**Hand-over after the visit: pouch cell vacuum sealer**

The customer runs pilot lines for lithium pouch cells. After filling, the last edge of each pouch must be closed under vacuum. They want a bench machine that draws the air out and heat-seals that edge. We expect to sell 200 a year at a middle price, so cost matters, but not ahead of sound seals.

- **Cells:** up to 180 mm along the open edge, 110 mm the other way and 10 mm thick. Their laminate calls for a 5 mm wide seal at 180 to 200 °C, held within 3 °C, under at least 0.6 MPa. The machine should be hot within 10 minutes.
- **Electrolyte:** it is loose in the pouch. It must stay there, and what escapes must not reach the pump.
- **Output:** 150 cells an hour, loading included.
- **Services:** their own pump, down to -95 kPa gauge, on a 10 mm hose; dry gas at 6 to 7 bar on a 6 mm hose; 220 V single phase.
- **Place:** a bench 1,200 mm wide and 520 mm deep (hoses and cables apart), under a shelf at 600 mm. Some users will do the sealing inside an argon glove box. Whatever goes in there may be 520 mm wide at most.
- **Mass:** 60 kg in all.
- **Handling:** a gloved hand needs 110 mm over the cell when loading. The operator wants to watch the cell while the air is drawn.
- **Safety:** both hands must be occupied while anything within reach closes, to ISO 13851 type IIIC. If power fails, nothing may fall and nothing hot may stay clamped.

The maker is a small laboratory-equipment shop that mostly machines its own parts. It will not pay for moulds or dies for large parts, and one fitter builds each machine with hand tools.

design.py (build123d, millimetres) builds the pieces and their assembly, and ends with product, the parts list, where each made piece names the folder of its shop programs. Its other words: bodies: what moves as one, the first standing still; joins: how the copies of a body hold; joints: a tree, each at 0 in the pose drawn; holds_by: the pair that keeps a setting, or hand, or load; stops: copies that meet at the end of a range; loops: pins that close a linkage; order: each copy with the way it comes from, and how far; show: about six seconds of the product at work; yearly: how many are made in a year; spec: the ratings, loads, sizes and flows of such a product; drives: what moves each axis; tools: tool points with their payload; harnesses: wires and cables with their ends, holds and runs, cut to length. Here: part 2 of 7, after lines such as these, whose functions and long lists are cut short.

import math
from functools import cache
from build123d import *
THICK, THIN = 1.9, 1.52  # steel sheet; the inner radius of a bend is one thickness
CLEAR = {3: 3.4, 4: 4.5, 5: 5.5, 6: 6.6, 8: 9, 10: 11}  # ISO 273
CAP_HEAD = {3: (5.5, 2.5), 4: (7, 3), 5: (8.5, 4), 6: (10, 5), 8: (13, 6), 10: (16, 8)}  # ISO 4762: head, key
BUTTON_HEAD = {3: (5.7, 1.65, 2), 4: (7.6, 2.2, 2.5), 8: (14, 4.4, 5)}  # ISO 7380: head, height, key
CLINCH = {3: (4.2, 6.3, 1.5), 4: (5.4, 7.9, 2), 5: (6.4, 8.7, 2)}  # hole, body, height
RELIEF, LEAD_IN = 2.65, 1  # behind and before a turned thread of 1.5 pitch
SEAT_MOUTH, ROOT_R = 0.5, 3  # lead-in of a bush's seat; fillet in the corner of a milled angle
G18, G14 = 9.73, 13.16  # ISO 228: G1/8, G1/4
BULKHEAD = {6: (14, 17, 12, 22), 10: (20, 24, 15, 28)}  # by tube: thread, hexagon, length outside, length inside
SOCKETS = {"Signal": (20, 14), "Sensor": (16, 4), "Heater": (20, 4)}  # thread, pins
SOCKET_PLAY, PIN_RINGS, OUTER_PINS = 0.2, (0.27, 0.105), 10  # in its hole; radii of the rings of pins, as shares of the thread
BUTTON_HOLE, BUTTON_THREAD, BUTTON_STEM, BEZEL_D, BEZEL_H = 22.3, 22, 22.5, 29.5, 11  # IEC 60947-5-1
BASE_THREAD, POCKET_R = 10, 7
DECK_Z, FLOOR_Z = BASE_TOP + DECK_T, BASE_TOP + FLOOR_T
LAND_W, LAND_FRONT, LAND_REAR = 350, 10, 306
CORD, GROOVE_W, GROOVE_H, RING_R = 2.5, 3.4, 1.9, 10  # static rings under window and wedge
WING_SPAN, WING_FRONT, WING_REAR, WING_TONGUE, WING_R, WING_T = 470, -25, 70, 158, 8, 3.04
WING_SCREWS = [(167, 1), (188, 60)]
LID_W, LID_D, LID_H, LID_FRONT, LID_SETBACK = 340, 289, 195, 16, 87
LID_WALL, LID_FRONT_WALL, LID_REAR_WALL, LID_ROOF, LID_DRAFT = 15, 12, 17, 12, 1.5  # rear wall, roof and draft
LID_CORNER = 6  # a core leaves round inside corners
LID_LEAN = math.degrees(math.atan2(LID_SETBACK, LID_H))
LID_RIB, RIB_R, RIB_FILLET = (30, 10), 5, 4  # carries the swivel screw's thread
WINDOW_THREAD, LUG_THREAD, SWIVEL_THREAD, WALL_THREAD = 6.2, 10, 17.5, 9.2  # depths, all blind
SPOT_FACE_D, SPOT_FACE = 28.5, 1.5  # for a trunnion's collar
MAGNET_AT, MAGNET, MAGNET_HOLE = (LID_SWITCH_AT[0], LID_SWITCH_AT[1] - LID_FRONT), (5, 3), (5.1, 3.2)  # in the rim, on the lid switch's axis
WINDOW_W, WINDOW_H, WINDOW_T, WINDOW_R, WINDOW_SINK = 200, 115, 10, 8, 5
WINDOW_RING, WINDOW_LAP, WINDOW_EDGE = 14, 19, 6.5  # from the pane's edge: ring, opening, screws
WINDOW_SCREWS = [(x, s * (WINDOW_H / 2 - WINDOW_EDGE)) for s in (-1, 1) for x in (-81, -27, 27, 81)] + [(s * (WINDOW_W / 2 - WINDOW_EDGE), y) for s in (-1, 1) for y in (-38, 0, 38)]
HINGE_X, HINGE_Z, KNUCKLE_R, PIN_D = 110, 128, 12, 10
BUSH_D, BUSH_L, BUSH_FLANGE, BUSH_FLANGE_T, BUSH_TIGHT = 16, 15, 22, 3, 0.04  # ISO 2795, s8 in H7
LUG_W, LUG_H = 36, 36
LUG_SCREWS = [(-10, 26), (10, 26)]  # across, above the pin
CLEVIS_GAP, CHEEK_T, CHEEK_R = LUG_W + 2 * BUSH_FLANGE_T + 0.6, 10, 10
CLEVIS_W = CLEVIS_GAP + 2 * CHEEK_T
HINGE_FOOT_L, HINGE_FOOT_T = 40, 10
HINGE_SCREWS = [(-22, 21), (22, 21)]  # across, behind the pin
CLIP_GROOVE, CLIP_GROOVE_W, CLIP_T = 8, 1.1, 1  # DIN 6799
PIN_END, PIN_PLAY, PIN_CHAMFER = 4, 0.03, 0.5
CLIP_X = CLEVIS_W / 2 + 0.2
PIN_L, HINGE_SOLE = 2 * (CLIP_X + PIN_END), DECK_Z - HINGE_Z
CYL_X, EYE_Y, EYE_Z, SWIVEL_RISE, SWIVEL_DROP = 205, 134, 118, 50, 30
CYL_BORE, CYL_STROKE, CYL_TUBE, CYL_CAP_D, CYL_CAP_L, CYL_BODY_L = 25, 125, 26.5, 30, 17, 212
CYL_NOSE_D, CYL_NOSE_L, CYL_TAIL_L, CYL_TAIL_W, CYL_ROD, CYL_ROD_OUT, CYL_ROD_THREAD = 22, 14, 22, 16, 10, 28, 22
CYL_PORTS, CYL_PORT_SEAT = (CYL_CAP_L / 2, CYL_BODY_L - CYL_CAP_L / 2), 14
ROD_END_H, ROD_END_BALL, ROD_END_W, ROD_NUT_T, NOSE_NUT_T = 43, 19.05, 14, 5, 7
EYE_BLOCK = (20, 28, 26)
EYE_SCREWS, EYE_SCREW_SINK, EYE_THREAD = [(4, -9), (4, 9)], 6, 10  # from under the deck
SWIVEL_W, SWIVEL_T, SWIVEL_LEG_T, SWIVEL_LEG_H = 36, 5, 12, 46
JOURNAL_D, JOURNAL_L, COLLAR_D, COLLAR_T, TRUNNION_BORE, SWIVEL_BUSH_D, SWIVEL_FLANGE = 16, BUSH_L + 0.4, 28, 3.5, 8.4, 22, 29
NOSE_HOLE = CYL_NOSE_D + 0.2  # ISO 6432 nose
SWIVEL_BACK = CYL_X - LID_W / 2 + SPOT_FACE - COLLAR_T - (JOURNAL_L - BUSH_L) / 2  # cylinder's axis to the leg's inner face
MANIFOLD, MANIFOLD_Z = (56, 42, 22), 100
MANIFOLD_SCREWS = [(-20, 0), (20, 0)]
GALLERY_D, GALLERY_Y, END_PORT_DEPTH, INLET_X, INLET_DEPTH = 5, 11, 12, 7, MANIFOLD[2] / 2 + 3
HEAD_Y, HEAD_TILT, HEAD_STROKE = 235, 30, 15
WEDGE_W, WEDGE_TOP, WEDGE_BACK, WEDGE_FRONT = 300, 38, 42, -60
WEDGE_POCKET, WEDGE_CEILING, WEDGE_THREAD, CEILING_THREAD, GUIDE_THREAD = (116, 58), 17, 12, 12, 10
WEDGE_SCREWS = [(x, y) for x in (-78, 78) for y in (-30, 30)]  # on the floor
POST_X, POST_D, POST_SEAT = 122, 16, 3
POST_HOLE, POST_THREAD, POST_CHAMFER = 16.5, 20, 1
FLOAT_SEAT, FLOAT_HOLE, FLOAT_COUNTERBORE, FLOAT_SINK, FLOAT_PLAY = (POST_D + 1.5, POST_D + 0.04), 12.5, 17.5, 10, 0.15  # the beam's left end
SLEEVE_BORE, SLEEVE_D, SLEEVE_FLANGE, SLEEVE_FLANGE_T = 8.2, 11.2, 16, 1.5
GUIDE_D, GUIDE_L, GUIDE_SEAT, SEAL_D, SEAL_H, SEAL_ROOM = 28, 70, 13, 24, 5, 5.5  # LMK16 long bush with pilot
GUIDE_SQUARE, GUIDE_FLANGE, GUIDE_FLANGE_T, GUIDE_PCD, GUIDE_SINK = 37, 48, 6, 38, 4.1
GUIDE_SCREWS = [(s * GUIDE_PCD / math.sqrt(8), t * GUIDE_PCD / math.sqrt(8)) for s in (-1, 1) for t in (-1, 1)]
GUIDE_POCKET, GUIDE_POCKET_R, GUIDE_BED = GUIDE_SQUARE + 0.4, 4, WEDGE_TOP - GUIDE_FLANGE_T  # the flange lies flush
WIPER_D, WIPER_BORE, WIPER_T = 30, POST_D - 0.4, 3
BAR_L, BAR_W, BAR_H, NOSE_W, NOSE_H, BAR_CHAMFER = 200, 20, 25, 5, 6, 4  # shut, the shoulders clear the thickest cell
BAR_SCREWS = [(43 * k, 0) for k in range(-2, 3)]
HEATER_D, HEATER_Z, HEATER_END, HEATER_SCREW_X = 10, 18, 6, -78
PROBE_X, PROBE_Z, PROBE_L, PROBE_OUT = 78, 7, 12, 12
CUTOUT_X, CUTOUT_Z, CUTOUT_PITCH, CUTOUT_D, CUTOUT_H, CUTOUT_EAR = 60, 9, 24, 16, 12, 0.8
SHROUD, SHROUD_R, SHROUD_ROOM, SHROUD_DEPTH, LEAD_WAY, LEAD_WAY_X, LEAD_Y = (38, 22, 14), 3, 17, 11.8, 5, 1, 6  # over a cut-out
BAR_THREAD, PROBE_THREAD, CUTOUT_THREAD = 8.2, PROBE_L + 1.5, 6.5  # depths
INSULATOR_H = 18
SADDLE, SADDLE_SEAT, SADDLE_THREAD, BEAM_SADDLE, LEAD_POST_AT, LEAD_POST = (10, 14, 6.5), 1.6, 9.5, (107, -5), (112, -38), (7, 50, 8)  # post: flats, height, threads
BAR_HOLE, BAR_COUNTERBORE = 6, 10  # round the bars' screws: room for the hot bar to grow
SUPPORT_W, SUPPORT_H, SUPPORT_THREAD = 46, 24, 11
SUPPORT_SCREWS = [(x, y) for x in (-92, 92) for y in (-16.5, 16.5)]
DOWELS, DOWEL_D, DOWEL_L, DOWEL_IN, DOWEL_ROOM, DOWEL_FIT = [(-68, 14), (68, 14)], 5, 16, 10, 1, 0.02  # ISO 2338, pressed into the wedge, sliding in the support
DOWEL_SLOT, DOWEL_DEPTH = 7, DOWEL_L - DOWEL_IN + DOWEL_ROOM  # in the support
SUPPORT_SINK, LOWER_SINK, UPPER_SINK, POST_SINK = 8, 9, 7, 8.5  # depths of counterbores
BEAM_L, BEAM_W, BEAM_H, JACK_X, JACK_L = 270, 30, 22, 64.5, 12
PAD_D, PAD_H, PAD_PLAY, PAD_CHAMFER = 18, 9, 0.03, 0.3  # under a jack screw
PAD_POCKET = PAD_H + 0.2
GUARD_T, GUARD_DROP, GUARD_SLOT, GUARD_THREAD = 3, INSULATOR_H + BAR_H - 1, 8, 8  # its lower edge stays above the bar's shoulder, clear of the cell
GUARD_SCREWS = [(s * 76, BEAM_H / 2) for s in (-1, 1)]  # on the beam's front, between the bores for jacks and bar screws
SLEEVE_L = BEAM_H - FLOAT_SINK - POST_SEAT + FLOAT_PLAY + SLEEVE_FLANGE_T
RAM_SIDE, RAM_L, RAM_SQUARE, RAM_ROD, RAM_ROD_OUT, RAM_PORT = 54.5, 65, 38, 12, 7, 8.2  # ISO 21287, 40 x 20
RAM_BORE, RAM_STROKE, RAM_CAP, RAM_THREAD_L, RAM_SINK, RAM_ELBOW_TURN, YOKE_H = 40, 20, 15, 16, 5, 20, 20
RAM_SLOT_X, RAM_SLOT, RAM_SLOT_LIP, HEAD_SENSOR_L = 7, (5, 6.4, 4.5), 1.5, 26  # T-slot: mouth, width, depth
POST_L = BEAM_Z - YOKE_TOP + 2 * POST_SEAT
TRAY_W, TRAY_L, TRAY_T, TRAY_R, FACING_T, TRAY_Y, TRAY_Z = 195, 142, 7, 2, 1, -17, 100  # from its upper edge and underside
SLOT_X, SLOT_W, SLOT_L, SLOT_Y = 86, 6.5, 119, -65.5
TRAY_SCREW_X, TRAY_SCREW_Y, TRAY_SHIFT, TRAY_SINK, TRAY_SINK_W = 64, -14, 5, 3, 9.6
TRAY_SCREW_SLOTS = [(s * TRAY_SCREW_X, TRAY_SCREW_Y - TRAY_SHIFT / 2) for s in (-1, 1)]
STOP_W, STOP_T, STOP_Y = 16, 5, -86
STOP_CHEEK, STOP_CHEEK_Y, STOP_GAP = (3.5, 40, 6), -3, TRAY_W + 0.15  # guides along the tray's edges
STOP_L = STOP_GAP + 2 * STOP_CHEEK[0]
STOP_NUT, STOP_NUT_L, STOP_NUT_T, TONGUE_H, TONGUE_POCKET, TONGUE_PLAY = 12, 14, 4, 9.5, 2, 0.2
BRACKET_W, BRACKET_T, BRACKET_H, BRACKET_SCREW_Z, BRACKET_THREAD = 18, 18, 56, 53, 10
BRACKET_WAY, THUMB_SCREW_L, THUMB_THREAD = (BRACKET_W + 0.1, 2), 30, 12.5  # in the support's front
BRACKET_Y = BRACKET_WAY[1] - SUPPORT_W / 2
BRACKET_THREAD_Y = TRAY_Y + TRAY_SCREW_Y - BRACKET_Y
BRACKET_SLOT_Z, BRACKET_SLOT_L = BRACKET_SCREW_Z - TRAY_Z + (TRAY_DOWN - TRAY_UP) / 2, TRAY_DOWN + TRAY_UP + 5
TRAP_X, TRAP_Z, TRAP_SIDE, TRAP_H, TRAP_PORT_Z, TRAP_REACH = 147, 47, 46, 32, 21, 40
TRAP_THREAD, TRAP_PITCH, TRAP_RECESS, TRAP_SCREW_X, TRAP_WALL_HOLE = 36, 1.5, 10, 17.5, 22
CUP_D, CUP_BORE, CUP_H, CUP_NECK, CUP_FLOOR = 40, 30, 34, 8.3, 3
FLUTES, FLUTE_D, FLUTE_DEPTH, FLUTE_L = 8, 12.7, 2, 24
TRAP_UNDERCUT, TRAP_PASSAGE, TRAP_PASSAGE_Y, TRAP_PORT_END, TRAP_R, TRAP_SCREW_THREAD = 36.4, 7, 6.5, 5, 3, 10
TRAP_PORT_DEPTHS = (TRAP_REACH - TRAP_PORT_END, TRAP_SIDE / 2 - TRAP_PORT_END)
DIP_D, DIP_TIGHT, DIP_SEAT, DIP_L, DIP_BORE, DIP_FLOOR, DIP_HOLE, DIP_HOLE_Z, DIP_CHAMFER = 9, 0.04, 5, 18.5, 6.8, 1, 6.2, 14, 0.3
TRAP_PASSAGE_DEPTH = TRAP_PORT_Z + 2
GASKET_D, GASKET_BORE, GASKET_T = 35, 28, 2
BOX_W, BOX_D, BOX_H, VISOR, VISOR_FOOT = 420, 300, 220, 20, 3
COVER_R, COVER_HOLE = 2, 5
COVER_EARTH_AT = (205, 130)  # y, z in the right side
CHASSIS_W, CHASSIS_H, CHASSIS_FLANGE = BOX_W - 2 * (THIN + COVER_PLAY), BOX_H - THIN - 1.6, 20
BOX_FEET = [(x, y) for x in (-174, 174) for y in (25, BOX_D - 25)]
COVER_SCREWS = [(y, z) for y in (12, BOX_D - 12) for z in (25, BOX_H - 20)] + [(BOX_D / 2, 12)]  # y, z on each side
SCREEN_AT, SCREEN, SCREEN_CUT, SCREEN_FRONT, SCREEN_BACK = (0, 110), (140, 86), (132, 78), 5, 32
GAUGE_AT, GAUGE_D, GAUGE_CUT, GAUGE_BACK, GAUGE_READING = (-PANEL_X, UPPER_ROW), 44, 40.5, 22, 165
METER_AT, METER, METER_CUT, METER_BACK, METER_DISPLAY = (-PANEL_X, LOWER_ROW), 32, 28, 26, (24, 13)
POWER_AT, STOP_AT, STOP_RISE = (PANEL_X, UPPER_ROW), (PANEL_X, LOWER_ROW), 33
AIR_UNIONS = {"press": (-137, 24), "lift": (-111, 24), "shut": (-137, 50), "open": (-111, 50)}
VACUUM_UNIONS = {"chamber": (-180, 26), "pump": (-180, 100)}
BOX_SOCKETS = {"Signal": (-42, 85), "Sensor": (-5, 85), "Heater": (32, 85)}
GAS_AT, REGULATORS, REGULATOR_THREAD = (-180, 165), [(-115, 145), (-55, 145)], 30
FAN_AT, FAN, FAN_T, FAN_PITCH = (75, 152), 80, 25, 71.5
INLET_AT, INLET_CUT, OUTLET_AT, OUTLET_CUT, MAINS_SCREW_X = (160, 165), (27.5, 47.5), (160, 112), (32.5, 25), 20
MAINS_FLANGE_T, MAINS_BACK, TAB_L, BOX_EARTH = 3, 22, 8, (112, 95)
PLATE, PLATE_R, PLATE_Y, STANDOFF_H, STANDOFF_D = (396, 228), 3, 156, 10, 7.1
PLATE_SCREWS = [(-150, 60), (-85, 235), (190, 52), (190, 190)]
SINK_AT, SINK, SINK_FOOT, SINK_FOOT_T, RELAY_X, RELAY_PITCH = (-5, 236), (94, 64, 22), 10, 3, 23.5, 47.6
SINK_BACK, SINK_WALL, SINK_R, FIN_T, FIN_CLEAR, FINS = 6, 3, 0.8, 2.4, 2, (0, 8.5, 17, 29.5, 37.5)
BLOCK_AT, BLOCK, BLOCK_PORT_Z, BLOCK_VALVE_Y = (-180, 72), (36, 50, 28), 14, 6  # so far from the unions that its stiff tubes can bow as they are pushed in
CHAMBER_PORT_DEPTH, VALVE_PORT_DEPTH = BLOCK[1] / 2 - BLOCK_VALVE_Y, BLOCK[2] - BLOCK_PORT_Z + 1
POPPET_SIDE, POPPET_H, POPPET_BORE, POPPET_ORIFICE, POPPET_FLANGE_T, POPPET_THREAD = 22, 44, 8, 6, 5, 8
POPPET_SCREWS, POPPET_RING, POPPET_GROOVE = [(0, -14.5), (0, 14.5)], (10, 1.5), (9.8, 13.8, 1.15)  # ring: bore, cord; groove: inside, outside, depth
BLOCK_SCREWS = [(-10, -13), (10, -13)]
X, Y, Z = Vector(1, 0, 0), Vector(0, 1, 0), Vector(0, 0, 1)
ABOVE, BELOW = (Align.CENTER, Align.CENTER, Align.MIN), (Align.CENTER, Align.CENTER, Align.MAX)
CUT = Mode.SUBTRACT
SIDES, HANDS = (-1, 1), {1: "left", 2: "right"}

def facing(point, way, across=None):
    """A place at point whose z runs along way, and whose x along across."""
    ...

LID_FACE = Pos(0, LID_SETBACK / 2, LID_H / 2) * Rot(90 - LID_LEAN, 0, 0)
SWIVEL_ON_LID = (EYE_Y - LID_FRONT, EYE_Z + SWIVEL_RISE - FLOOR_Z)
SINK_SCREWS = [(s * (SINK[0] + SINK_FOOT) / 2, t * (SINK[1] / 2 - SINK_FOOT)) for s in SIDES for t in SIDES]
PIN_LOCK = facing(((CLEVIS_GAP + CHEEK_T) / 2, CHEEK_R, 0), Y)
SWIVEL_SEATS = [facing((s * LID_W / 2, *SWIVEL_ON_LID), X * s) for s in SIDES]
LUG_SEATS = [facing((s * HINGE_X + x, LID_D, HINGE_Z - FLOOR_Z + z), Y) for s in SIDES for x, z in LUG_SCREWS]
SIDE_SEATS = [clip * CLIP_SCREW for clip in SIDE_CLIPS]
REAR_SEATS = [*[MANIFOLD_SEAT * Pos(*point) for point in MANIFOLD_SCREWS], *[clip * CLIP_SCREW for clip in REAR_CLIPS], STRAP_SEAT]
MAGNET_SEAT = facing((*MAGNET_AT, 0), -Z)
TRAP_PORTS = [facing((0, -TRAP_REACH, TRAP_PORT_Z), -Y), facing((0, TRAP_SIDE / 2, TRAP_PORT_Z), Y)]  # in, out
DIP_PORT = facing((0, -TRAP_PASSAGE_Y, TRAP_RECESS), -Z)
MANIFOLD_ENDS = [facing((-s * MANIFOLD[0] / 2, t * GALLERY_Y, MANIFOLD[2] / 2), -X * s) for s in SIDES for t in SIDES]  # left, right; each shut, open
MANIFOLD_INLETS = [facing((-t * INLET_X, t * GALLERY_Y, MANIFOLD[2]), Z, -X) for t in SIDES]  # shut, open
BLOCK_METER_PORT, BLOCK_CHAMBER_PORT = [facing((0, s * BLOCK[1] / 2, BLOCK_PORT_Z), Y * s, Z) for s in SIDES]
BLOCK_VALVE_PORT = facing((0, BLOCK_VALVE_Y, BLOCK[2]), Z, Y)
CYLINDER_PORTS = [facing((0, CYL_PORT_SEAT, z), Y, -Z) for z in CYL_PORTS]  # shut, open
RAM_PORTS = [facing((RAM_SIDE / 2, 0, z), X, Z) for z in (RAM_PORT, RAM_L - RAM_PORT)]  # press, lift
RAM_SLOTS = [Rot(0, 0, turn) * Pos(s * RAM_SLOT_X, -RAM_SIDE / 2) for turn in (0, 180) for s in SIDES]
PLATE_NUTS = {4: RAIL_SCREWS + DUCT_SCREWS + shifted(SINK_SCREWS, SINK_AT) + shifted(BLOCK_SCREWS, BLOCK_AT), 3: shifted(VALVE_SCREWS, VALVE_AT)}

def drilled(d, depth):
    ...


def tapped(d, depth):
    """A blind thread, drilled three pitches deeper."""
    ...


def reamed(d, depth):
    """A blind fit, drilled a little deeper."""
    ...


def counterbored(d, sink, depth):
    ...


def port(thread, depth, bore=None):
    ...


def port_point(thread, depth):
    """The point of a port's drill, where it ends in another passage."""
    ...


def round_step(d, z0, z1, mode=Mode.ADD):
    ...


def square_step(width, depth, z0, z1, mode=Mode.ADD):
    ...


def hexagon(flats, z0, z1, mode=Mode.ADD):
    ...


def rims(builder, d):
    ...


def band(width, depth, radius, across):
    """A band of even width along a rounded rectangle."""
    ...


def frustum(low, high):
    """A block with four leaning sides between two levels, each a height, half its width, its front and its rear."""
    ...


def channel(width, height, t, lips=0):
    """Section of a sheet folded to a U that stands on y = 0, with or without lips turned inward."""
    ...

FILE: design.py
def make_wing():
    """Shields a start button from above. The left one is the same blank turned over."""
    notch = (LAND_W / 2 + 2, LAND_FRONT - 1)
    with BuildPart() as wing:
        with BuildSketch() as outline:
            Polygon((WING_TONGUE, WING_FRONT), (WING_SPAN / 2, WING_FRONT), (WING_SPAN / 2, WING_REAR), (notch[0], WING_REAR), notch, (WING_TONGUE, notch[1]), align=None)
            fillet(outline.vertices().filter_by_position(Axis.X, 0, notch[0] + 1), 2)
            fillet(outline.vertices().group_by(Axis.X)[-1], WING_R)
            with Locations(*WING_SCREWS):
                Circle(CLEAR[4] / 2, mode=CUT)
        extrude(amount=WING_T)
    return wing.part


def make_trap_head():
    """Holds the cup a finger's width off the wall. The vacuum line goes down the dip tube and leaves through the ceiling."""
    with BuildPart() as head:
        with BuildSketch():
            with Locations((0, -TRAP_REACH)):
                RectangleRounded(TRAP_SIDE, TRAP_REACH + TRAP_SIDE / 2, TRAP_R, align=(Align.CENTER, Align.MIN))
        extrude(amount=TRAP_H)
        with Locations(facing((0, 0, 0), -Z)):
            drilled(TRAP_THREAD, TRAP_RECESS)
            with GridLocations(0, 2 * TRAP_PASSAGE_Y, 1, 2):
                drilled(TRAP_PASSAGE, TRAP_PASSAGE_DEPTH)
        round_step(TRAP_UNDERCUT, TRAP_RECESS - RELIEF, TRAP_RECESS, CUT)  # thread relief, which also keeps the gasket in
        with Locations(DIP_PORT):
            drilled(DIP_D, DIP_SEAT)
        for place, depth in zip(TRAP_PORTS, TRAP_PORT_DEPTHS):
            with Locations(place):
                port(G14, depth)
        with Locations(*[TRAP_PORTS[0] * Pos(s * TRAP_SCREW_X) for s in SIDES]):
            tapped(4, TRAP_SCREW_THREAD)
    return head.part


def make_dip_tube():
    """Its closed end throws the drops sideways onto the cup's wall and keeps the jet off the pool. It is drawn from its open end."""
    with BuildPart() as tube:
        round_step(DIP_D + DIP_TIGHT, -DIP_L, 0)
        chamfer(tube.edges().sort_by(Axis.Z)[-1], DIP_CHAMFER)
        drilled(DIP_BORE, DIP_L - DIP_FLOOR)
        with Locations(facing((0, 0, -DIP_HOLE_Z), X)):
            Hole(DIP_HOLE / 2)
    return tube.part


def make_trap_cup():
    with BuildPart() as cup:
        Cylinder(CUP_D / 2, CUP_H, align=BELOW)
        round_step(TRAP_THREAD - 2 * LEAD_IN, 0, RELIEF)
        round_step(TRAP_THREAD, RELIEF, CUP_NECK)
        chamfer(cup.edges().group_by(Axis.Z)[0] + cup.edges().group_by(Axis.Z)[-1], LEAD_IN)
        with Locations((0, 0, CUP_NECK)):
            drilled(CUP_BORE, CUP_NECK + CUP_H - CUP_FLOOR)
        with PolarLocations((CUP_D + FLUTE_D) / 2 - FLUTE_DEPTH, FLUTES):
            round_step(FLUTE_D, -CUP_H, FLUTE_L - CUP_H, CUT)  # grip
    return cup.part


def make_trap_gasket():
    with BuildPart() as gasket:
        Cylinder(GASKET_D / 2, GASKET_T, align=BELOW)
        Hole(GASKET_BORE / 2)
    return gasket.part


# Made pieces: lid and its drive

def lid_room(rim=0):
    """The room in the lid, as it is cast: drafted, with round corners and a rib on each side wall."""
    deep, slope = LID_H - LID_ROOF, LID_SETBACK / LID_H
    lean = math.tan(math.radians(LID_DRAFT))
    front = LID_FRONT_WALL / math.cos(math.radians(LID_LEAN))
    (swivel_y, swivel_z), (rib_w, rib_h) = SWIVEL_ON_LID, LID_RIB
    rib_foot = swivel_z - rib_w / 2
    hollow = frustum(*[(z, LID_W / 2 - LID_WALL - z * lean, front + z * (slope + lean), LID_D - LID_REAR_WALL - z * lean) for z in (rim, deep)])
    ridge = frustum(*[(z, LID_WALL + rib_h + z * lean, swivel_y - half, swivel_y + half) for z in (rib_foot, LID_H) for half in [rib_w / 2 + (z - swivel_z) * lean]])
    with BuildPart() as rib:
        add(ridge)
        fillet(rib.edges().filter_by_position(Axis.Z, 0, deep), RIB_R)
    with BuildPart() as room:
        add(hollow)
        fillet(room.edges().filter_by_position(Axis.Z, 1, deep), LID_CORNER)
        with GridLocations(LID_W, 0, 2, 1):
            add(rib.part, mode=CUT)
        fillet(room.edges(Select.NEW), RIB_FILLET)
    return room.part


def make_lid():
    """A cast box, machined outside and sealed with epoxy, from the middle of its rim's front edge. Shut, it clears the tray and the cell stop at all their settings."""
    room = lid_room()
    groove = LID_FACE * band(WINDOW_W - 2 * WINDOW_RING, WINDOW_H - 2 * WINDOW_RING, RING_R, GROOVE_W)
    with BuildPart() as lid:
        with BuildSketch(Plane.YZ):
            Polygon((0, 0), (LID_D, 0), (LID_D, LID_H), (LID_SETBACK, LID_H), align=None)
        extrude(amount=LID_W / 2, both=True)
        add(room, mode=CUT)
        with BuildSketch(LID_FACE):
            RectangleRounded(WINDOW_W - 2 * WINDOW_LAP, WINDOW_H - 2 * WINDOW_LAP, WINDOW_R)
        extrude(amount=-LID_WALL - 1, mode=CUT)
        extrude(groove, amount=-GROOVE_H, mode=CUT)
        with Locations(*[LID_FACE * Pos(x, y) for x, y in WINDOW_SCREWS]):
            tapped(4, WINDOW_THREAD)
        with Locations(*SWIVEL_SEATS):
            tapped(8, SWIVEL_THREAD)
            drilled(SPOT_FACE_D, SPOT_FACE)
        with Locations(*LUG_SEATS):
            tapped(6, LUG_THREAD)
        with Locations(*REAR_SEATS, *SIDE_SEATS):
            tapped(4, WALL_THREAD)
        with Locations(MAGNET_SEAT):
            drilled(*MAGNET_HOLE)
    return lid.part


def make_window():
    with BuildPart() as window:
        with BuildSketch():
            RectangleRounded(WINDOW_W, WINDOW_H, WINDOW_R)
        extrude(amount=WINDOW_T)
        with Locations(*[(x, y, WINDOW_T) for x, y in WINDOW_SCREWS]):
            counterbored(4, WINDOW_SINK, WINDOW_T)
    return window.part


def make_hinge_block():
    """A clevis on the deck, about its pin."""
    foot_top = HINGE_SOLE + HINGE_FOOT_T
    with BuildPart() as block:
        with BuildSketch(Plane.YZ) as side:
            Circle(CHEEK_R)
            with Locations((-CHEEK_R, HINGE_SOLE)):
                Rectangle(2 * CHEEK_R, -HINGE_SOLE, align=Align.MIN)
                Rectangle(HINGE_FOOT_L, HINGE_FOOT_T, align=Align.MIN)
            fillet(side.vertices().sort_by_distance((CHEEK_R, foot_top, 0))[0], ROOT_R)
            Circle(PIN_D / 2, mode=CUT)
        extrude(amount=CLEVIS_W / 2, both=True)
        with Locations((0, 0, foot_top)):
            Box(CLEVIS_GAP, HINGE_FOOT_L, HINGE_FOOT_L, align=ABOVE, mode=CUT)
            with Locations(*HINGE_SCREWS):
                drilled(CLEAR[6], HINGE_FOOT_T)
        with Locations(PIN_LOCK):
            drilled(4, CHEEK_R)  # tapped into the bore: a set screw keeps the pin from turning in the cheeks
    return block.part


def make_hinge_lug():
    """The sleeve on the lid's rear wall, about its pin."""
    with BuildPart() as lug:
        with BuildSketch(Plane.YZ) as side:
            Circle(KNUCKLE_R)
            with Locations((-KNUCKLE_R, -KNUCKLE_R)):
                Rectangle(KNUCKLE_R, KNUCKLE_R + LUG_H, align=Align.MIN)
            Rectangle(KNUCKLE_R, KNUCKLE_R, align=Align.MIN)
            fillet(side.vertices().sort_by_distance((0, KNUCKLE_R, 0))[0], ROOT_R)
            Circle(BUSH_D / 2, mode=CUT)
        extrude(amount=LUG_W / 2, both=True)
        chamfer(rims(lug, BUSH_D), SEAT_MOUTH)
        with Locations(*[facing((x, 0, z), Y) for x, z in LUG_SCREWS]):
            drilled(CLEAR[6], KNUCKLE_R)
    return lug.part


def make_hinge_pin():
    with BuildPart() as pin:
        Cylinder((PIN_D - PIN_PLAY) / 2, PIN_L)
        chamfer(pin.edges().filter_by(GeomType.CIRCLE), PIN_CHAMFER)
        with BuildSketch(Plane.XZ):
            with Locations(*[(PIN_D / 2, s * (CLIP_X + CLIP_GROOVE_W / 2)) for s in SIDES]):
                Rectangle(PIN_D - CLIP_GROOVE, CLIP_GROOVE_W)
        revolve(axis=Axis.Z, mode=CUT)
    return pin.part


def make_eye_block():
    """Anchors a lid cylinder's rod end on the deck."""
    with BuildPart() as block:
        Box(*EYE_BLOCK, align=ABOVE)
        with Locations(facing((EYE_BLOCK[0] / 2, 0, EYE_Z - DECK_Z), X)):
            drilled(10, EYE_BLOCK[0])  # tapped through
        with Locations(*[facing((x, y, 0), -Z) for x, y in EYE_SCREWS]):
            tapped(5, EYE_THREAD)
    return block.part


def make_swivel_bracket():
    """An angle under the cylinder's shoulder, whose leg turns on the trunnion. The bush's flange lies under the screw's washer and keeps it on."""
    with BuildPart() as bracket:
        with BuildSketch(Plane.XZ) as side:
            with Locations((-SWIVEL_BACK, 0)):
                Rectangle(SWIVEL_BACK + SWIVEL_W / 2, SWIVEL_T, align=(Align.MIN, Align.MAX))
                Rectangle(SWIVEL_LEG_T, SWIVEL_LEG_H, align=(Align.MIN, Align.MAX))
            fillet(side.vertices().sort_by_distance((SWIVEL_LEG_T - SWIVEL_BACK, -SWIVEL_T, 0))[0], ROOT_R)
        extrude(amount=SWIVEL_W / 2, both=True)
        drilled(NOSE_HOLE, SWIVEL_T)
        with Locations(facing((-SWIVEL_BACK, 0, -SWIVEL_DROP), -X)):
            drilled(SWIVEL_BUSH_D, SWIVEL_LEG_T)
        chamfer(rims(bracket, SWIVEL_BUSH_D).sort_by(Axis.X)[-1], SEAT_MOUTH)
    return bracket.part


def make_trunnion():
    """Its collar is clamped to the lid's side and takes the overhung cylinder's moment, so that the screw only pulls."""
    with BuildPart() as trunnion:
        round_step(COLLAR_D, 0, COLLAR_T)
        round_step(JOURNAL_D - PIN_PLAY, COLLAR_T, COLLAR_T + JOURNAL_L)
        chamfer(trunnion.edges().sort_by(Axis.Z)[-1], PIN_CHAMFER)
        Hole(TRUNNION_BORE / 2)
    return trunnion.part


def make_lid_manifold():
    """Two galleries share the air between the lid cylinders. It is drawn from its seat on the lid."""
    length, _, height = MANIFOLD
    with BuildPart() as block:
        Box(*MANIFOLD, align=ABOVE)
        with Locations(*MANIFOLD_ENDS):
            port(G18, END_PORT_DEPTH)
            drilled(GALLERY_D, length / 2)
        with Locations(*MANIFOLD_INLETS):
            port(G18, INLET_DEPTH)
        with Locations(*[(x, y, height) for x, y in MANIFOLD_SCREWS]):
            drilled(CLEAR[4], height)
    return block.part


# Made pieces: sealing head

def make_wedge_block():
    """Gives the head its slope and roofs the floor's openings. It is drawn in the head's frame."""
    slope = math.tan(math.radians(HEAD_TILT))
    with BuildPart() as wedge:
        with BuildSketch(Plane.YZ):
            Polygon((WEDGE_FRONT, -WEDGE_FRONT * slope), (WEDGE_BACK, -WEDGE_BACK * slope), (WEDGE_BACK, WEDGE_TOP), (WEDGE_FRONT, WEDGE_TOP), align=None)
        extrude(amount=WEDGE_W / 2, both=True)
        with BuildSketch(Plane.XY.offset(WEDGE_CEILING)):
            RectangleRounded(*WEDGE_POCKET, POCKET_R)
        extrude(amount=-2 * WEDGE_TOP, mode=CUT)
        with Locations(facing((0, 0, WEDGE_CEILING), -Z)):
            with GridLocations(RAM_SQUARE, RAM_SQUARE, 2, 2):
                tapped(5, CEILING_THREAD)
        with BuildSketch(Plane.XY.offset(GUIDE_BED)):
            with GridLocations(2 * POST_X, 0, 2, 1):
                RectangleRounded(GUIDE_POCKET, GUIDE_POCKET, GUIDE_POCKET_R)
        extrude(amount=GUIDE_FLANGE_T, mode=CUT)
        with Locations(*[(s * POST_X, 0, GUIDE_BED) for s in SIDES]):
            drilled(GUIDE_D, GUIDE_SEAT)
            drilled(SEAL_D, GUIDE_SEAT + SEAL_ROOM)
            drilled(POST_HOLE, 2 * WEDGE_TOP)
            with Locations(*GUIDE_SCREWS):
                tapped(4, GUIDE_THREAD)
        for seat in (GUIDE_D, SEAL_D):
            chamfer(rims(wedge, seat).group_by(Axis.Z)[-1], SEAT_MOUTH)
        with Locations(*[(x, y, WEDGE_TOP) for x, y in SUPPORT_SCREWS]):
            tapped(5, SUPPORT_THREAD)
        with Locations((*LEAD_POST_AT, WEDGE_TOP)):
            tapped(4, SADDLE_THREAD)
        with Locations(*[(x, y, WEDGE_TOP) for x, y in DOWELS]):
            reamed(DOWEL_D - DOWEL_FIT, DOWEL_IN + DOWEL_ROOM)
        with Locations(*[Rot(-HEAD_TILT, 0, 0) * facing((x, y, 0), -Z) for x, y in WEDGE_SCREWS]):
            tapped(6, WEDGE_THREAD)
    return wedge.part


def make_guide_post():
    with BuildPart() as post:
        Cylinder(POST_D / 2 - 0.005, POST_L, align=ABOVE)  # LM16 shaft, h6
        chamfer(post.edges().filter_by(GeomType.CIRCLE), POST_CHAMFER)
        with Locations(facing((0, 0, 0), -Z), facing((0, 0, POST_L), Z)):
            tapped(8, POST_THREAD)
    return post.part


def make_beam():
    """Clamped to the right post. Its left end slides under a sleeve's flange, so that the warm beam doesn't spread the posts."""
    with BuildPart() as beam:
        Box(BEAM_L, BEAM_W, BEAM_H, align=ABOVE)
        with Locations(facing((POST_X, 0, 0), -Z)):
            drilled(POST_D, POST_SEAT)
        with BuildSketch():
            with Locations((-POST_X, 0)):
                SlotOverall(*FLOAT_SEAT)
        extrude(amount=POST_SEAT, mode=CUT)
        with Locations(*[facing((s * JACK_X, 0, 0), -Z) for s in SIDES]):
            drilled(PAD_D, PAD_POCKET)
        with Locations(*[facing((x, -BEAM_W / 2, z), -Y) for x, z in GUARD_SCREWS]):
            tapped(4, GUARD_THREAD)
        with Locations(facing((*BEAM_SADDLE, 0), -Z)):
            tapped(4, SADDLE_THREAD)
        with Locations((0, 0, BEAM_H)):
            with Locations((POST_X, 0)):
                counterbored(8, POST_SINK, BEAM_H)
            with Locations((-POST_X, 0)):
                drilled(FLOAT_HOLE, BEAM_H)
                drilled(FLOAT_COUNTERBORE, FLOAT_SINK)
            with Locations(*BAR_SCREWS):
                drilled(BAR_HOLE, BEAM_H)
                drilled(BAR_COUNTERBORE, UPPER_SINK)
            with GridLocations(2 * JACK_X, 0, 2, 1):
                drilled(6, BEAM_H)  # tapped through
    return beam.part


def make_bar_guard():
    """Keeps the loading hand off the hot upper bar. It is drawn from the beam's lower front edge; its slot is open below, so that the thermocouple's lead needn't be threaded."""
    with BuildPart() as guard:
        with BuildSketch():
            with Locations((0, -GUARD_DROP)):
                Rectangle(BAR_L, GUARD_DROP + BEAM_H, align=(Align.CENTER, Align.MIN))
            with Locations(*GUARD_SCREWS):
                Circle(CLEAR[4] / 2, mode=CUT)
            with Locations((PROBE_X, -INSULATOR_H - PROBE_Z)):
                Circle(GUARD_SLOT / 2, mode=CUT)
                Rectangle(GUARD_SLOT, GUARD_DROP, align=(Align.CENTER, Align.MAX), mode=CUT)
        extrude(amount=GUARD_T)
    return guard.part


def make_jack_pad():
    """Spreads a jack screw's force over the insulator. It slides in the beam's bore, so its face keeps the jacked bar from rocking."""
    with BuildPart() as pad:
        round_step(PAD_D - PAD_PLAY, 0, PAD_H)
        chamfer(pad.edges().filter_by(GeomType.CIRCLE), PAD_CHAMFER)
    return pad.part


def make_beam_sleeve():
    """Stands on the left post and takes its screw's preload off the beam."""
    with BuildPart() as sleeve:
        round_step(SLEEVE_D, 0, SLEEVE_L)
        round_step(SLEEVE_FLANGE, SLEEVE_L - SLEEVE_FLANGE_T, SLEEVE_L)
        Hole(SLEEVE_BORE / 2)
    return sleeve.part


def make_yoke():
    with BuildPart() as yoke:
        Box(BEAM_L, BEAM_W, YOKE_H, align=BELOW)
        with GridLocations(2 * POST_X, 0, 2, 1):
            drilled(POST_D, POST_SEAT)
        with Locations(facing((0, 0, -YOKE_H), -Z)):
            with GridLocations(POST_X, 0, 3, 1):
                counterbored(8, POST_SINK, YOKE_H)
    return yoke.part


def make_wiper_ring():
    """Keeps electrolyte out of the ball bush."""
    with BuildPart() as ring:
        Cylinder(WIPER_D / 2, WIPER_T, align=ABOVE)
        Hole(WIPER_BORE / 2)
    return ring.part


def make_lower_bar():
    """From the middle of its back, the sealing face upward."""
    with BuildPart() as bar:
        Box(BAR_L, BAR_W, BAR_H, align=ABOVE)
        chamfer(bar.edges().filter_by(Axis.X).group_by(Axis.Z)[-1], BAR_CHAMFER)
        with Locations((0, 0, BAR_H)):
            Box(BAR_L, NOSE_W, NOSE_H, align=ABOVE)
        with Locations(facing((BAR_L / 2, 0, HEATER_Z), X)):
            drilled(HEATER_D, BAR_L)
        with Locations(*[facing((x, y, 0), -Z) for x, y in BAR_SCREWS]):
            tapped(5, BAR_THREAD)
        with Locations(facing((HEATER_SCREW_X, -BAR_W / 2, HEATER_Z), -Y)):
            drilled(4, BAR_W / 2)  # tapped into the bore
        with Locations(facing((PROBE_X, -BAR_W / 2, PROBE_Z), -Y)):
            tapped(6, PROBE_THREAD)
        with Locations(facing((CUTOUT_X, BAR_W / 2, CUTOUT_Z), Y)):
            with GridLocations(CUTOUT_PITCH, 0, 2, 1):
                tapped(3, CUTOUT_THREAD)
    return bar.part


def make_upper_bar():
    lower = make_lower_bar()
    with BuildPart() as bar:
        mirror(lower, about=Plane.XZ)
    return bar.part


def make_insulator():
    with BuildPart() as strip:
        Box(BAR_L, BAR_W, INSULATOR_H, align=BELOW)
        with Locations(*BAR_SCREWS):
            drilled(BAR_HOLE, INSULATOR_H)
    return strip.part


def make_cut_out_shroud():
    length, width, height = SHROUD
    with BuildPart() as shroud:
        with BuildSketch():
            RectangleRounded(length, width, SHROUD_R)
            with GridLocations(CUTOUT_PITCH, 0, 2, 1):
                Circle(CLEAR[3] / 2, mode=CUT)
        extrude(amount=height)
        with BuildSketch():
            Circle(SHROUD_ROOM / 2)
            with Locations((length / 2, LEAD_Y)):
                SlotCenterToCenter(length - 2 * LEAD_WAY_X, LEAD_WAY)
        extrude(amount=SHROUD_DEPTH, mode=CUT)
    return shroud.part


def make_bar_support():
    with BuildPart() as support:
        Box(BAR_L, SUPPORT_W, SUPPORT_H, align=ABOVE)
        with Locations(*[facing((x, y, 0), -Z) for x, y in BAR_SCREWS]):
            drilled(BAR_HOLE, SUPPORT_H)
            drilled(BAR_COUNTERBORE, LOWER_SINK)
        with Locations(*[(x, y, SUPPORT_H) for x, y in SUPPORT_SCREWS]):
            counterbored(5, SUPPORT_SINK, SUPPORT_H)
        with Locations(facing((*DOWELS[0], 0), -Z)):
            reamed(DOWEL_D + DOWEL_FIT, DOWEL_DEPTH)
        with BuildSketch():
            with Locations(DOWELS[1]):
                SlotOverall(DOWEL_SLOT, DOWEL_D + DOWEL_FIT)
        extrude(amount=DOWEL_DEPTH, mode=CUT)
        with Locations(*[(s * TRAY_SCREW_X, BRACKET_Y) for s in SIDES]):
            Box(*BRACKET_WAY, SUPPORT_H, align=(Align.CENTER, Align.MAX, Align.MIN), mode=CUT)  # ways that keep the tray level
        with Locations(*[facing((s * TRAY_SCREW_X, BRACKET_Y, BRACKET_SCREW_Z - WEDGE_TOP), -Y) for s in SIDES]):
            tapped(5, THUMB_THREAD)
    return support.part


# Made pieces: tray

def tray_outline(screw_slot):
    with BuildSketch() as sketch:
        Rectangle(TRAY_W, TRAY_L, align=(Align.CENTER, Align.MAX))
        fillet(sketch.vertices(), TRAY_R)
        with Locations(*[(s * SLOT_X, SLOT_Y) for s in SIDES]):
            SlotOverall(SLOT_L, SLOT_W, rotation=90, mode=CUT)
        with Locations(*TRAY_SCREW_SLOTS):
            SlotCenterToCenter(TRAY_SHIFT, screw_slot, rotation=90, mode=CUT)
    return sketch.sketch


def make_tray():
    outline = tray_outline(CLEAR[4])
    with BuildPart() as tray:
        extrude(outline, amount=TRAY_T)
        with BuildSketch(Plane.XY.offset(TRAY_T)):
            with Locations(*TRAY_SCREW_SLOTS):
                SlotCenterToCenter(TRAY_SHIFT, TRAY_SINK_W, rotation=90)
        extrude(amount=-TRAY_SINK, mode=CUT)
    return tray.part


def make_tray_facing():
    """Keeps the cell's tabs off the metal."""
    outline = tray_outline(TRAY_SINK_W)
    with BuildPart() as sheet:
        extrude(outline, amount=FACING_T)
    return sheet.part


def make_tray_bracket():
    """A post on the bar support's front, from its top rear edge; the slot sets the tray's height."""
    with BuildPart() as bracket:
        Box(BRACKET_W, BRACKET_T, BRACKET_H, align=(Align.CENTER, Align.MAX, Align.MAX))
        with Locations((0, BRACKET_THREAD_Y)):
            tapped(4, BRACKET_THREAD)
        with BuildSketch(Plane.XZ):
            with Locations((0, BRACKET_SLOT_Z)):
                SlotOverall(BRACKET_SLOT_L, CLEAR[5], rotation=90)
        extrude(amount=BRACKET_T, mode=CUT)
    return bracket.part


def make_cell_stop():
    """Two cheeks run along the tray's edges and keep it square."""
    with BuildPart() as stop:
        Box(STOP_L, STOP_W, STOP_T, align=ABOVE)
        with Locations(*[(s * (STOP_GAP + STOP_CHEEK[0]) / 2, STOP_CHEEK_Y) for s in SIDES]):
            Box(*STOP_CHEEK, align=BELOW)
        with GridLocations(2 * SLOT_X, 0, 2, 1):
            Hole(CLEAR[4] / 2)
        with BuildSketch():
            with GridLocations(2 * SLOT_X, 0, 2, 1):
                SlotOverall(STOP_NUT + TONGUE_PLAY, SLOT_W, rotation=90)  # for the nut's tongue
        extrude(amount=TONGUE_POCKET, mode=CUT)
    return stop.part


def make_cell_stop_nut():
    """Its tongue runs in the tray's slot and keeps it from turning."""
    with BuildPart() as nut:
        Box(STOP_NUT, STOP_NUT_L, STOP_NUT_T, align=BELOW)
        with BuildSketch():
            SlotOverall(STOP_NUT, SLOT_W - TONGUE_PLAY, rotation=90)
        extrude(amount=TONGUE_H)
        Hole(2)  # tapped M4
    return nut.part

# Made pieces: control box

def make_chassis():
    """Front panel, bottom and rear panel in one sheet, each with side flanges for the cover."""
    flat, low = CHASSIS_W - 4 * THIN, 3 * THIN
    body = Plane.YZ * Pos(BOX_D / 2, 0) * channel(BOX_D, CHASSIS_H, THIN)
    flanged = channel(CHASSIS_W, CHASSIS_FLANGE, THIN)
    with BuildPart() as chassis:
        extrude(body, amount=flat / 2 - THIN / 2, both=True)
        extrude(Pos(0, 0, low) * flanged, amount=CHASSIS_H - low)
        extrude(Pos(0, BOX_D, low) * Rot(0, 0, 180) * flanged, amount=CHASSIS_H - low)
        extrude(Plane.XZ.offset(-BOX_D / 2) * flanged, amount=BOX_D / 2 - CHASSIS_FLANGE - 1, both=True)
        with BuildSketch(Plane.XZ):
            with Locations(SCREEN_AT):
                Rectangle(*SCREEN_CUT)
            with Locations(GAUGE_AT):
                Circle(GAUGE_CUT / 2)
            with Locations(METER_AT):
                Rectangle(METER_CUT, METER_CUT)
            with Locations(POWER_AT, STOP_AT):
                Circle(BUTTON_HOLE / 2)
        extrude(amount=-THIN, mode=CUT)
        with BuildSketch(Plane.XZ.offset(-BOX_D)):
            with Locations(FAN_AT):
                for k in range(-4, 5):
                    with Locations((0, 8 * k)):
                        SlotOverall(round(2 * math.sqrt(37 ** 2 - (8 * k) ** 2)), 5)
                with GridLocations(FAN_PITCH, FAN_PITCH, 2, 2):
                    Circle(CLEAR[4] / 2)
            for place, cut in ((INLET_AT, INLET_CUT), (OUTLET_AT, OUTLET_CUT)):  # IEC 60320
                with Locations(place):
                    RectangleRounded(*cut, 1)
                    with GridLocations(2 * MAINS_SCREW_X, 0, 2, 1):
                        Circle(CLEAR[3] / 2)
            rear = [(BULKHEAD[6][0] + 0.3, [*AIR_UNIONS.values(), GAS_AT]), (BULKHEAD[10][0] + 0.3, VACUUM_UNIONS.values()), (REGULATOR_THREAD + 0.5, REGULATORS),
                    *[(thread + SOCKET_PLAY, [BOX_SOCKETS[kind]]) for kind, (thread, _) in SOCKETS.items()], (4, [BOX_EARTH])]
            for d, places in rear:
                with Locations(*places):
                    Circle(d / 2)
        extrude(amount=THIN, mode=CUT)
        with BuildSketch():
            with Locations(*BOX_FEET):
                Circle(CLINCH[5][0] / 2)
            with Locations(*PLATE_SCREWS):
                Circle(STANDOFF_D / 2)
            with Locations((0, 26)):
                with GridLocations(10, 0, 27, 1):
                    SlotOverall(28, 4, rotation=90)  # air inlet
        extrude(amount=THIN, mode=CUT)
        with Locations(*[facing((s * CHASSIS_W / 2, y, z), X * s) for s in SIDES for y, z in COVER_SCREWS]):
            drilled(CLINCH[4][0], THIN)
    return chassis.part


def make_box_cover():
    """Top and sides in one sheet; its front edge leans out as a visor."""
    section = Plane(origin=(0, -VISOR, BOX_H), x_dir=X, z_dir=Y) * channel(BOX_W, BOX_H, THIN)
    with BuildPart() as cover:
        extrude(section, amount=BOX_D + VISOR)
        with BuildSketch(Plane.YZ):
            Polygon((-VISOR, 0), (-VISOR_FOOT, 0), (-VISOR, BOX_H - 2 * THIN), align=None)
        extrude(amount=BOX_W / 2, both=True, mode=CUT)
        fillet(cover.edges().filter_by(Axis.X).group_by(Axis.Z)[0], COVER_R)
        with Locations(*[facing((s * BOX_W / 2, y, z), X * s) for s in SIDES for y, z in COVER_SCREWS]):
            drilled(COVER_HOLE, THIN)
        with Locations(facing((BOX_W / 2, *COVER_EARTH_AT), X)):
            drilled(4, THIN)
    return cover.part


def make_mounting_plate():
    with BuildPart() as plate:
        with BuildSketch():
            with Locations((0, PLATE_Y)):
                RectangleRounded(*PLATE, PLATE_R)
            with Locations(*PLATE_SCREWS):
                Circle(CLEAR[4] / 2, mode=CUT)
            for d, places in PLATE_NUTS.items():
                with Locations(*places):
                    Circle(CLINCH[d][0] / 2, mode=CUT)
        extrude(amount=THICK)
    return plate.part


def sink_section():
    width, _, height = SINK
    with BuildSketch() as section:
        with Locations((0, height)):
            Rectangle(width, SINK_BACK, align=(Align.CENTER, Align.MAX))
            with Locations(*[(s * x, 0) for s in SIDES for x in FINS]):
                Rectangle(FIN_T, height - FIN_CLEAR, align=(Align.CENTER, Align.MAX))
            with GridLocations(width - SINK_WALL, 0, 2, 1):
                Rectangle(SINK_WALL, height, align=(Align.CENTER, Align.MAX))
        with GridLocations(width + SINK_FOOT, 0, 2, 1):
            Rectangle(SINK_FOOT, SINK_FOOT_T, align=(Align.CENTER, Align.MIN))
        fillet(section.vertices(), SINK_R)
    return section.sketch


def make_heat_sink():
    """A finned profile that stands on two feet, with the relays on its back."""
    _, length, height = SINK
    section = Plane.XZ * sink_section()
    with BuildPart() as sink:
        extrude(section, amount=length / 2, both=True)
        with Locations((0, 0, height)):
            with GridLocations(2 * RELAY_X, RELAY_PITCH, 2, 2):
                drilled(4, SINK_BACK)  # tapped through
        with Locations(*[(x, y, SINK_FOOT_T) for x, y in SINK_SCREWS]):
            drilled(CLEAR[4], SINK_FOOT_T)
    return sink.part


def make_vacuum_manifold():
    """One gallery joins chamber line, meter and vacuum valve."""
    _, length, height = BLOCK
    with BuildPart() as block:
        Box(*BLOCK, align=ABOVE)
        with Locations(BLOCK_CHAMBER_PORT):
            port(G14, CHAMBER_PORT_DEPTH)
            port_point(G14, CHAMBER_PORT_DEPTH)
        with Locations(BLOCK_METER_PORT):
            port(G18, length)
        with Locations(BLOCK_VALVE_PORT):
            drilled(POPPET_BORE, VALVE_PORT_DEPTH)
            with Locations(*POPPET_SCREWS):
                tapped(3, POPPET_THREAD)
        with Locations(*[(x, y, height) for x, y in BLOCK_SCREWS]):
            drilled(CLEAR[4], height)
    return block.part


# Bought: fasteners

@cache
def make_screw(standard, d, length):
    with BuildPart() as screw:
        round_step(d, -length, 0)
        chamfer(screw.edges().group_by(Axis.Z)[0], min(0.12 * d, 0.6))
        if standard == "ISO4762":
            (head, key), top = CAP_HEAD[d], d
            round_step(head, 0, top)
            chamfer(screw.edges().group_by(Axis.Z)[-1], d / 10)
        elif standard == "ISO7380":
            head, top, key = BUTTON_HEAD[d]
            with BuildSketch(Plane.XZ):
                with BuildLine():
                    Polyline((0.65 * key, top), (0, top), (0, 0), (head / 2, 0), (head / 2, 0.15 * top))
                    RadiusArc((head / 2, 0.15 * top), (0.65 * key, top), -0.6 * head)
                make_face()
            revolve(axis=Axis.Z)
        else:
            key, top = d / 2, 0
        hexagon(key, top - 0.6 * key, top, CUT)
    return screw.part


@cache
def make_nut(d, flats, height):
    with BuildPart() as nut:
        hexagon(flats, 0, height)
        Hole(d / 2)
    return nut.part


@cache
def make_washer(bore, outside, t):
    with BuildPart() as washer:
        round_step(outside, 0, t)
        Hole(bore / 2)
    return washer.part


@cache
def make_clinch_nut(d):
    hole, body, height = CLINCH[d]
    with BuildPart() as nut:
        round_step(body, 0, height)
        round_step(hole, -0.9, 0)
        Hole(d / 2)
    return nut.part


def make_earth_stud():
    with BuildPart() as stud:
        round_step(4, 0, 16)
        chamfer(stud.edges().group_by(Axis.Z)[-1], 0.5)
    return stud.part


def make_dowel():
    with BuildPart() as dowel:
        round_step(DOWEL_D, 0, DOWEL_L)
        chamfer(dowel.edges().filter_by(GeomType.CIRCLE), 0.5)
    return dowel.part


def make_e_clip():
    with BuildPart() as clip:
        with BuildSketch():
            Circle(CLIP_GROOVE)
            Circle(CLIP_GROOVE / 2, mode=CUT)
            Rectangle(CLIP_GROOVE, 0.85 * CLIP_GROOVE, align=(Align.MIN, Align.CENTER), mode=CUT)
        extrude(amount=CLIP_T)
    return clip.part


def make_thumb_screw():
    with BuildPart() as screw:
        round_step(20, 7.5, 11.5)
        with PolarLocations(10.3, 24):
            round_step(1.6, 7.5, 11.5, CUT)
        round_step(10, 0, 7.5)
        round_step(5, -THUMB_SCREW_L, 0)
    return screw.part


def make_lead_post():
    flats, height, thread = LEAD_POST
    with BuildPart() as post:
        hexagon(flats, 0, height)
        round_step(4, -thread, 0)
        round_step(4, height - thread, height, CUT)
    return post.part


def make_wing_screw():
    with BuildPart() as screw:
        Cone(4, 3.2, 3.5, align=ABOVE)
        with BuildSketch(Plane.XZ):
            for s in SIDES:
                SlotCenterPoint((s * 4.6, 4.4), (s * 6.5, 6.3), 4.6)
        extrude(amount=0.9, both=True)
        round_step(4, -16, 0)
    return screw.part


def make_foot(top, sole, height, screw, seat):
    with BuildPart() as foot:
        Cone(sole / 2, top / 2, height, align=BELOW)
        fillet(foot.edges().group_by(Axis.Z)[0], 2)
        Hole(screw / 2 + 0.2)
        round_step(2 * screw + 1, -height, -seat, CUT)
    return foot.part


# Bought: bearings and seals

def make_flanged_bush(bore, outside, flange):
    with BuildPart() as bush:
        round_step(flange, 0, BUSH_FLANGE_T)
        round_step(outside + BUSH_TIGHT, BUSH_FLANGE_T - BUSH_L, 0)
        chamfer(bush.edges().group_by(Axis.Z)[0], 0.4)
        Hole(bore / 2 + 0.01)
    return bush.part


def make_ball_bush():
    """From the end of its pilot, which shuts the post's seal in."""
    with BuildPart() as bush:
        round_step(GUIDE_D, 0, GUIDE_L)
        chamfer(bush.edges().filter_by(GeomType.CIRCLE), 0.5)
        with BuildSketch(Plane.XY.offset(GUIDE_SEAT)):
            Circle(GUIDE_FLANGE / 2)
            Rectangle(GUIDE_SQUARE, GUIDE_SQUARE, mode=Mode.INTERSECT)
        extrude(amount=GUIDE_FLANGE_T)
        with Locations(*[(x, y, GUIDE_SEAT + GUIDE_FLANGE_T) for x, y in GUIDE_SCREWS]):
            counterbored(4, GUIDE_SINK, GUIDE_FLANGE_T)
        Hole(POST_D / 2 + 0.015)
    return bush.part


def make_cord_ring(width, depth, radius, cord):
    with BuildPart() as ring:
        with BuildSketch(mode=Mode.PRIVATE) as course:
            RectangleRounded(width, depth, radius)
        path = course.sketch.face().outer_wire()
        with BuildSketch(Plane(origin=path @ 0, z_dir=path % 0)):
            Circle(cord / 2)
        sweep(path=path)
    return ring.part


def make_rod_seal():
    """A U-cup, drawn free; its lips face the outside air."""
    inner, outer = POST_D / 2, SEAL_D / 2
    with BuildPart() as seal:
        with BuildSketch(Plane.XZ):
            Polygon((inner, SEAL_H), (inner - 0.45, 0.6), (inner - 0.45, 0), (inner + 1.3, 0), ((inner + outer) / 2, SEAL_H / 2), (outer - 1.3, 0),
                    (outer + 0.3, 0), (outer + 0.3, 0.6), (outer, SEAL_H), align=None)
        revolve(axis=Axis.Z)
    return seal.part


def make_o_ring(bore, cord):
    with BuildPart() as ring:
        Torus((bore + cord) / 2, cord / 2)
    return ring.part


# Bought: cylinders

@cache
def make_lid_cylinder():
    """From the shoulder of its nose, the barrel upward and the ports toward +y."""
    with BuildPart() as body:
        round_step(CYL_CAP_D, 0, CYL_CAP_L)
        round_step(CYL_CAP_D, CYL_BODY_L - CYL_CAP_L, CYL_BODY_L)
        chamfer(body.edges().filter_by(GeomType.CIRCLE), 0.5)
        round_step(CYL_TUBE, CYL_CAP_L, CYL_BODY_L - CYL_CAP_L)
        round_step(CYL_NOSE_D, -CYL_NOSE_L, CYL_BODY_L + CYL_TAIL_L)
        chamfer(body.edges().group_by(Axis.Z)[0] + body.edges().group_by(Axis.Z)[-1], 1)
        with GridLocations(CYL_TAIL_W + CYL_NOSE_D, 0, 2, 1):
            square_step(CYL_NOSE_D, CYL_NOSE_D, CYL_BODY_L + 2, CYL_BODY_L + CYL_TAIL_L, CUT)
        with Locations(facing((CYL_TAIL_W / 2, 0, CYL_BODY_L + 12), X)):
            drilled(8, CYL_TAIL_W)
        round_step(CYL_BORE, CYL_CAP_L, CYL_BODY_L - CYL_CAP_L, CUT)
        round_step(CYL_ROD + 2, CYL_PORTS[0] - 2, CYL_PORTS[1] + 2, CUT)
        round_step(CYL_ROD + 0.1, -CYL_NOSE_L, CYL_CAP_L, CUT)
        with Locations(*CYLINDER_PORTS):
            square_step(CYL_CAP_L, CYL_CAP_D, 0, 2, CUT)
            drilled(G18, 7)
            drilled(3, CYL_PORT_SEAT)
    return body.part


def make_lid_cylinder_rod():
    """From the root of its thread."""
    top = CYL_ROD_OUT + CYL_BODY_L - CYL_CAP_L
    with BuildPart() as rod:
        round_step(CYL_ROD, -CYL_ROD_THREAD, top)
        chamfer(rod.edges().group_by(Axis.Z)[0], 0.7)
        round_step(CYL_BORE - 0.1, CYL_ROD_OUT + CYL_CAP_L + CYL_STROKE, top)
        with GridLocations(CYL_ROD + 1, 0, 2, 1):
            square_step(2, CYL_ROD, 0.5, 5.5, CUT)  # spanner flats
    return rod.part


def make_rod_end():
    with BuildPart() as eye:
        Cylinder(13, 10.5, rotation=(0, 90, 0))
        fillet(eye.edges().filter_by(GeomType.CIRCLE), 1.5)
        round_step(15, 11.3, ROD_END_H)
        hexagon(17, ROD_END_H - 6.5, ROD_END_H)
        round_step(CYL_ROD, ROD_END_H - 20, ROD_END_H, CUT)
        Sphere(ROD_END_BALL / 2 + 0.03, rotation=(0, 90, 0), mode=CUT)
    return eye.part


def make_rod_end_ball():
    with BuildPart() as ball:
        Sphere(ROD_END_BALL / 2)
        Box(ROD_END_BALL + 1, ROD_END_BALL + 1, ROD_END_W, mode=Mode.INTERSECT)
        Hole(5)
    return ball.part


def t_slot(length, play=0, mode=CUT):
    """The section of a cylinder's sensor slot, from its mouth toward +y."""
    mouth, width, depth = RAM_SLOT
    with Locations((0, depth / 2)):
        square_step(mouth - play, depth, 0, length, mode)
    with Locations((0, (depth + RAM_SLOT_LIP) / 2)):
        square_step(width - play, depth - RAM_SLOT_LIP, 0, length, mode)


def make_head_cylinder():
    """From its rear face, the ports toward +x."""
    with BuildPart() as body:
        Box(RAM_SIDE, RAM_SIDE, RAM_L, align=ABOVE)
        fillet(body.edges().filter_by(Axis.Z), 5)
        with Locations(*RAM_SLOTS):
            t_slot(RAM_L)
        with Locations((0, 0, RAM_L)):
            with GridLocations(RAM_SQUARE, RAM_SQUARE, 2, 2):
                counterbored(5, RAM_SINK, RAM_L)
        round_step(RAM_BORE, RAM_CAP, RAM_L - RAM_CAP, CUT)
        round_step(RAM_ROD + 4, RAM_PORT - 2, RAM_L - RAM_PORT + 2, CUT)
        round_step(RAM_ROD + 0.1, RAM_L - RAM_CAP, RAM_L, CUT)
        with Locations(*RAM_PORTS):
            port(G18, RAM_SIDE / 2, 3)
    return body.part


def make_head_cylinder_rod():
    with BuildPart() as rod:
        round_step(RAM_BORE - 0.1, RAM_CAP, RAM_L - RAM_CAP - RAM_STROKE)
        round_step(RAM_ROD, RAM_CAP, RAM_L + RAM_ROD_OUT)
        with Locations((0, 0, RAM_L + RAM_ROD_OUT)):
            drilled(8, RAM_THREAD_L)
    return rod.part
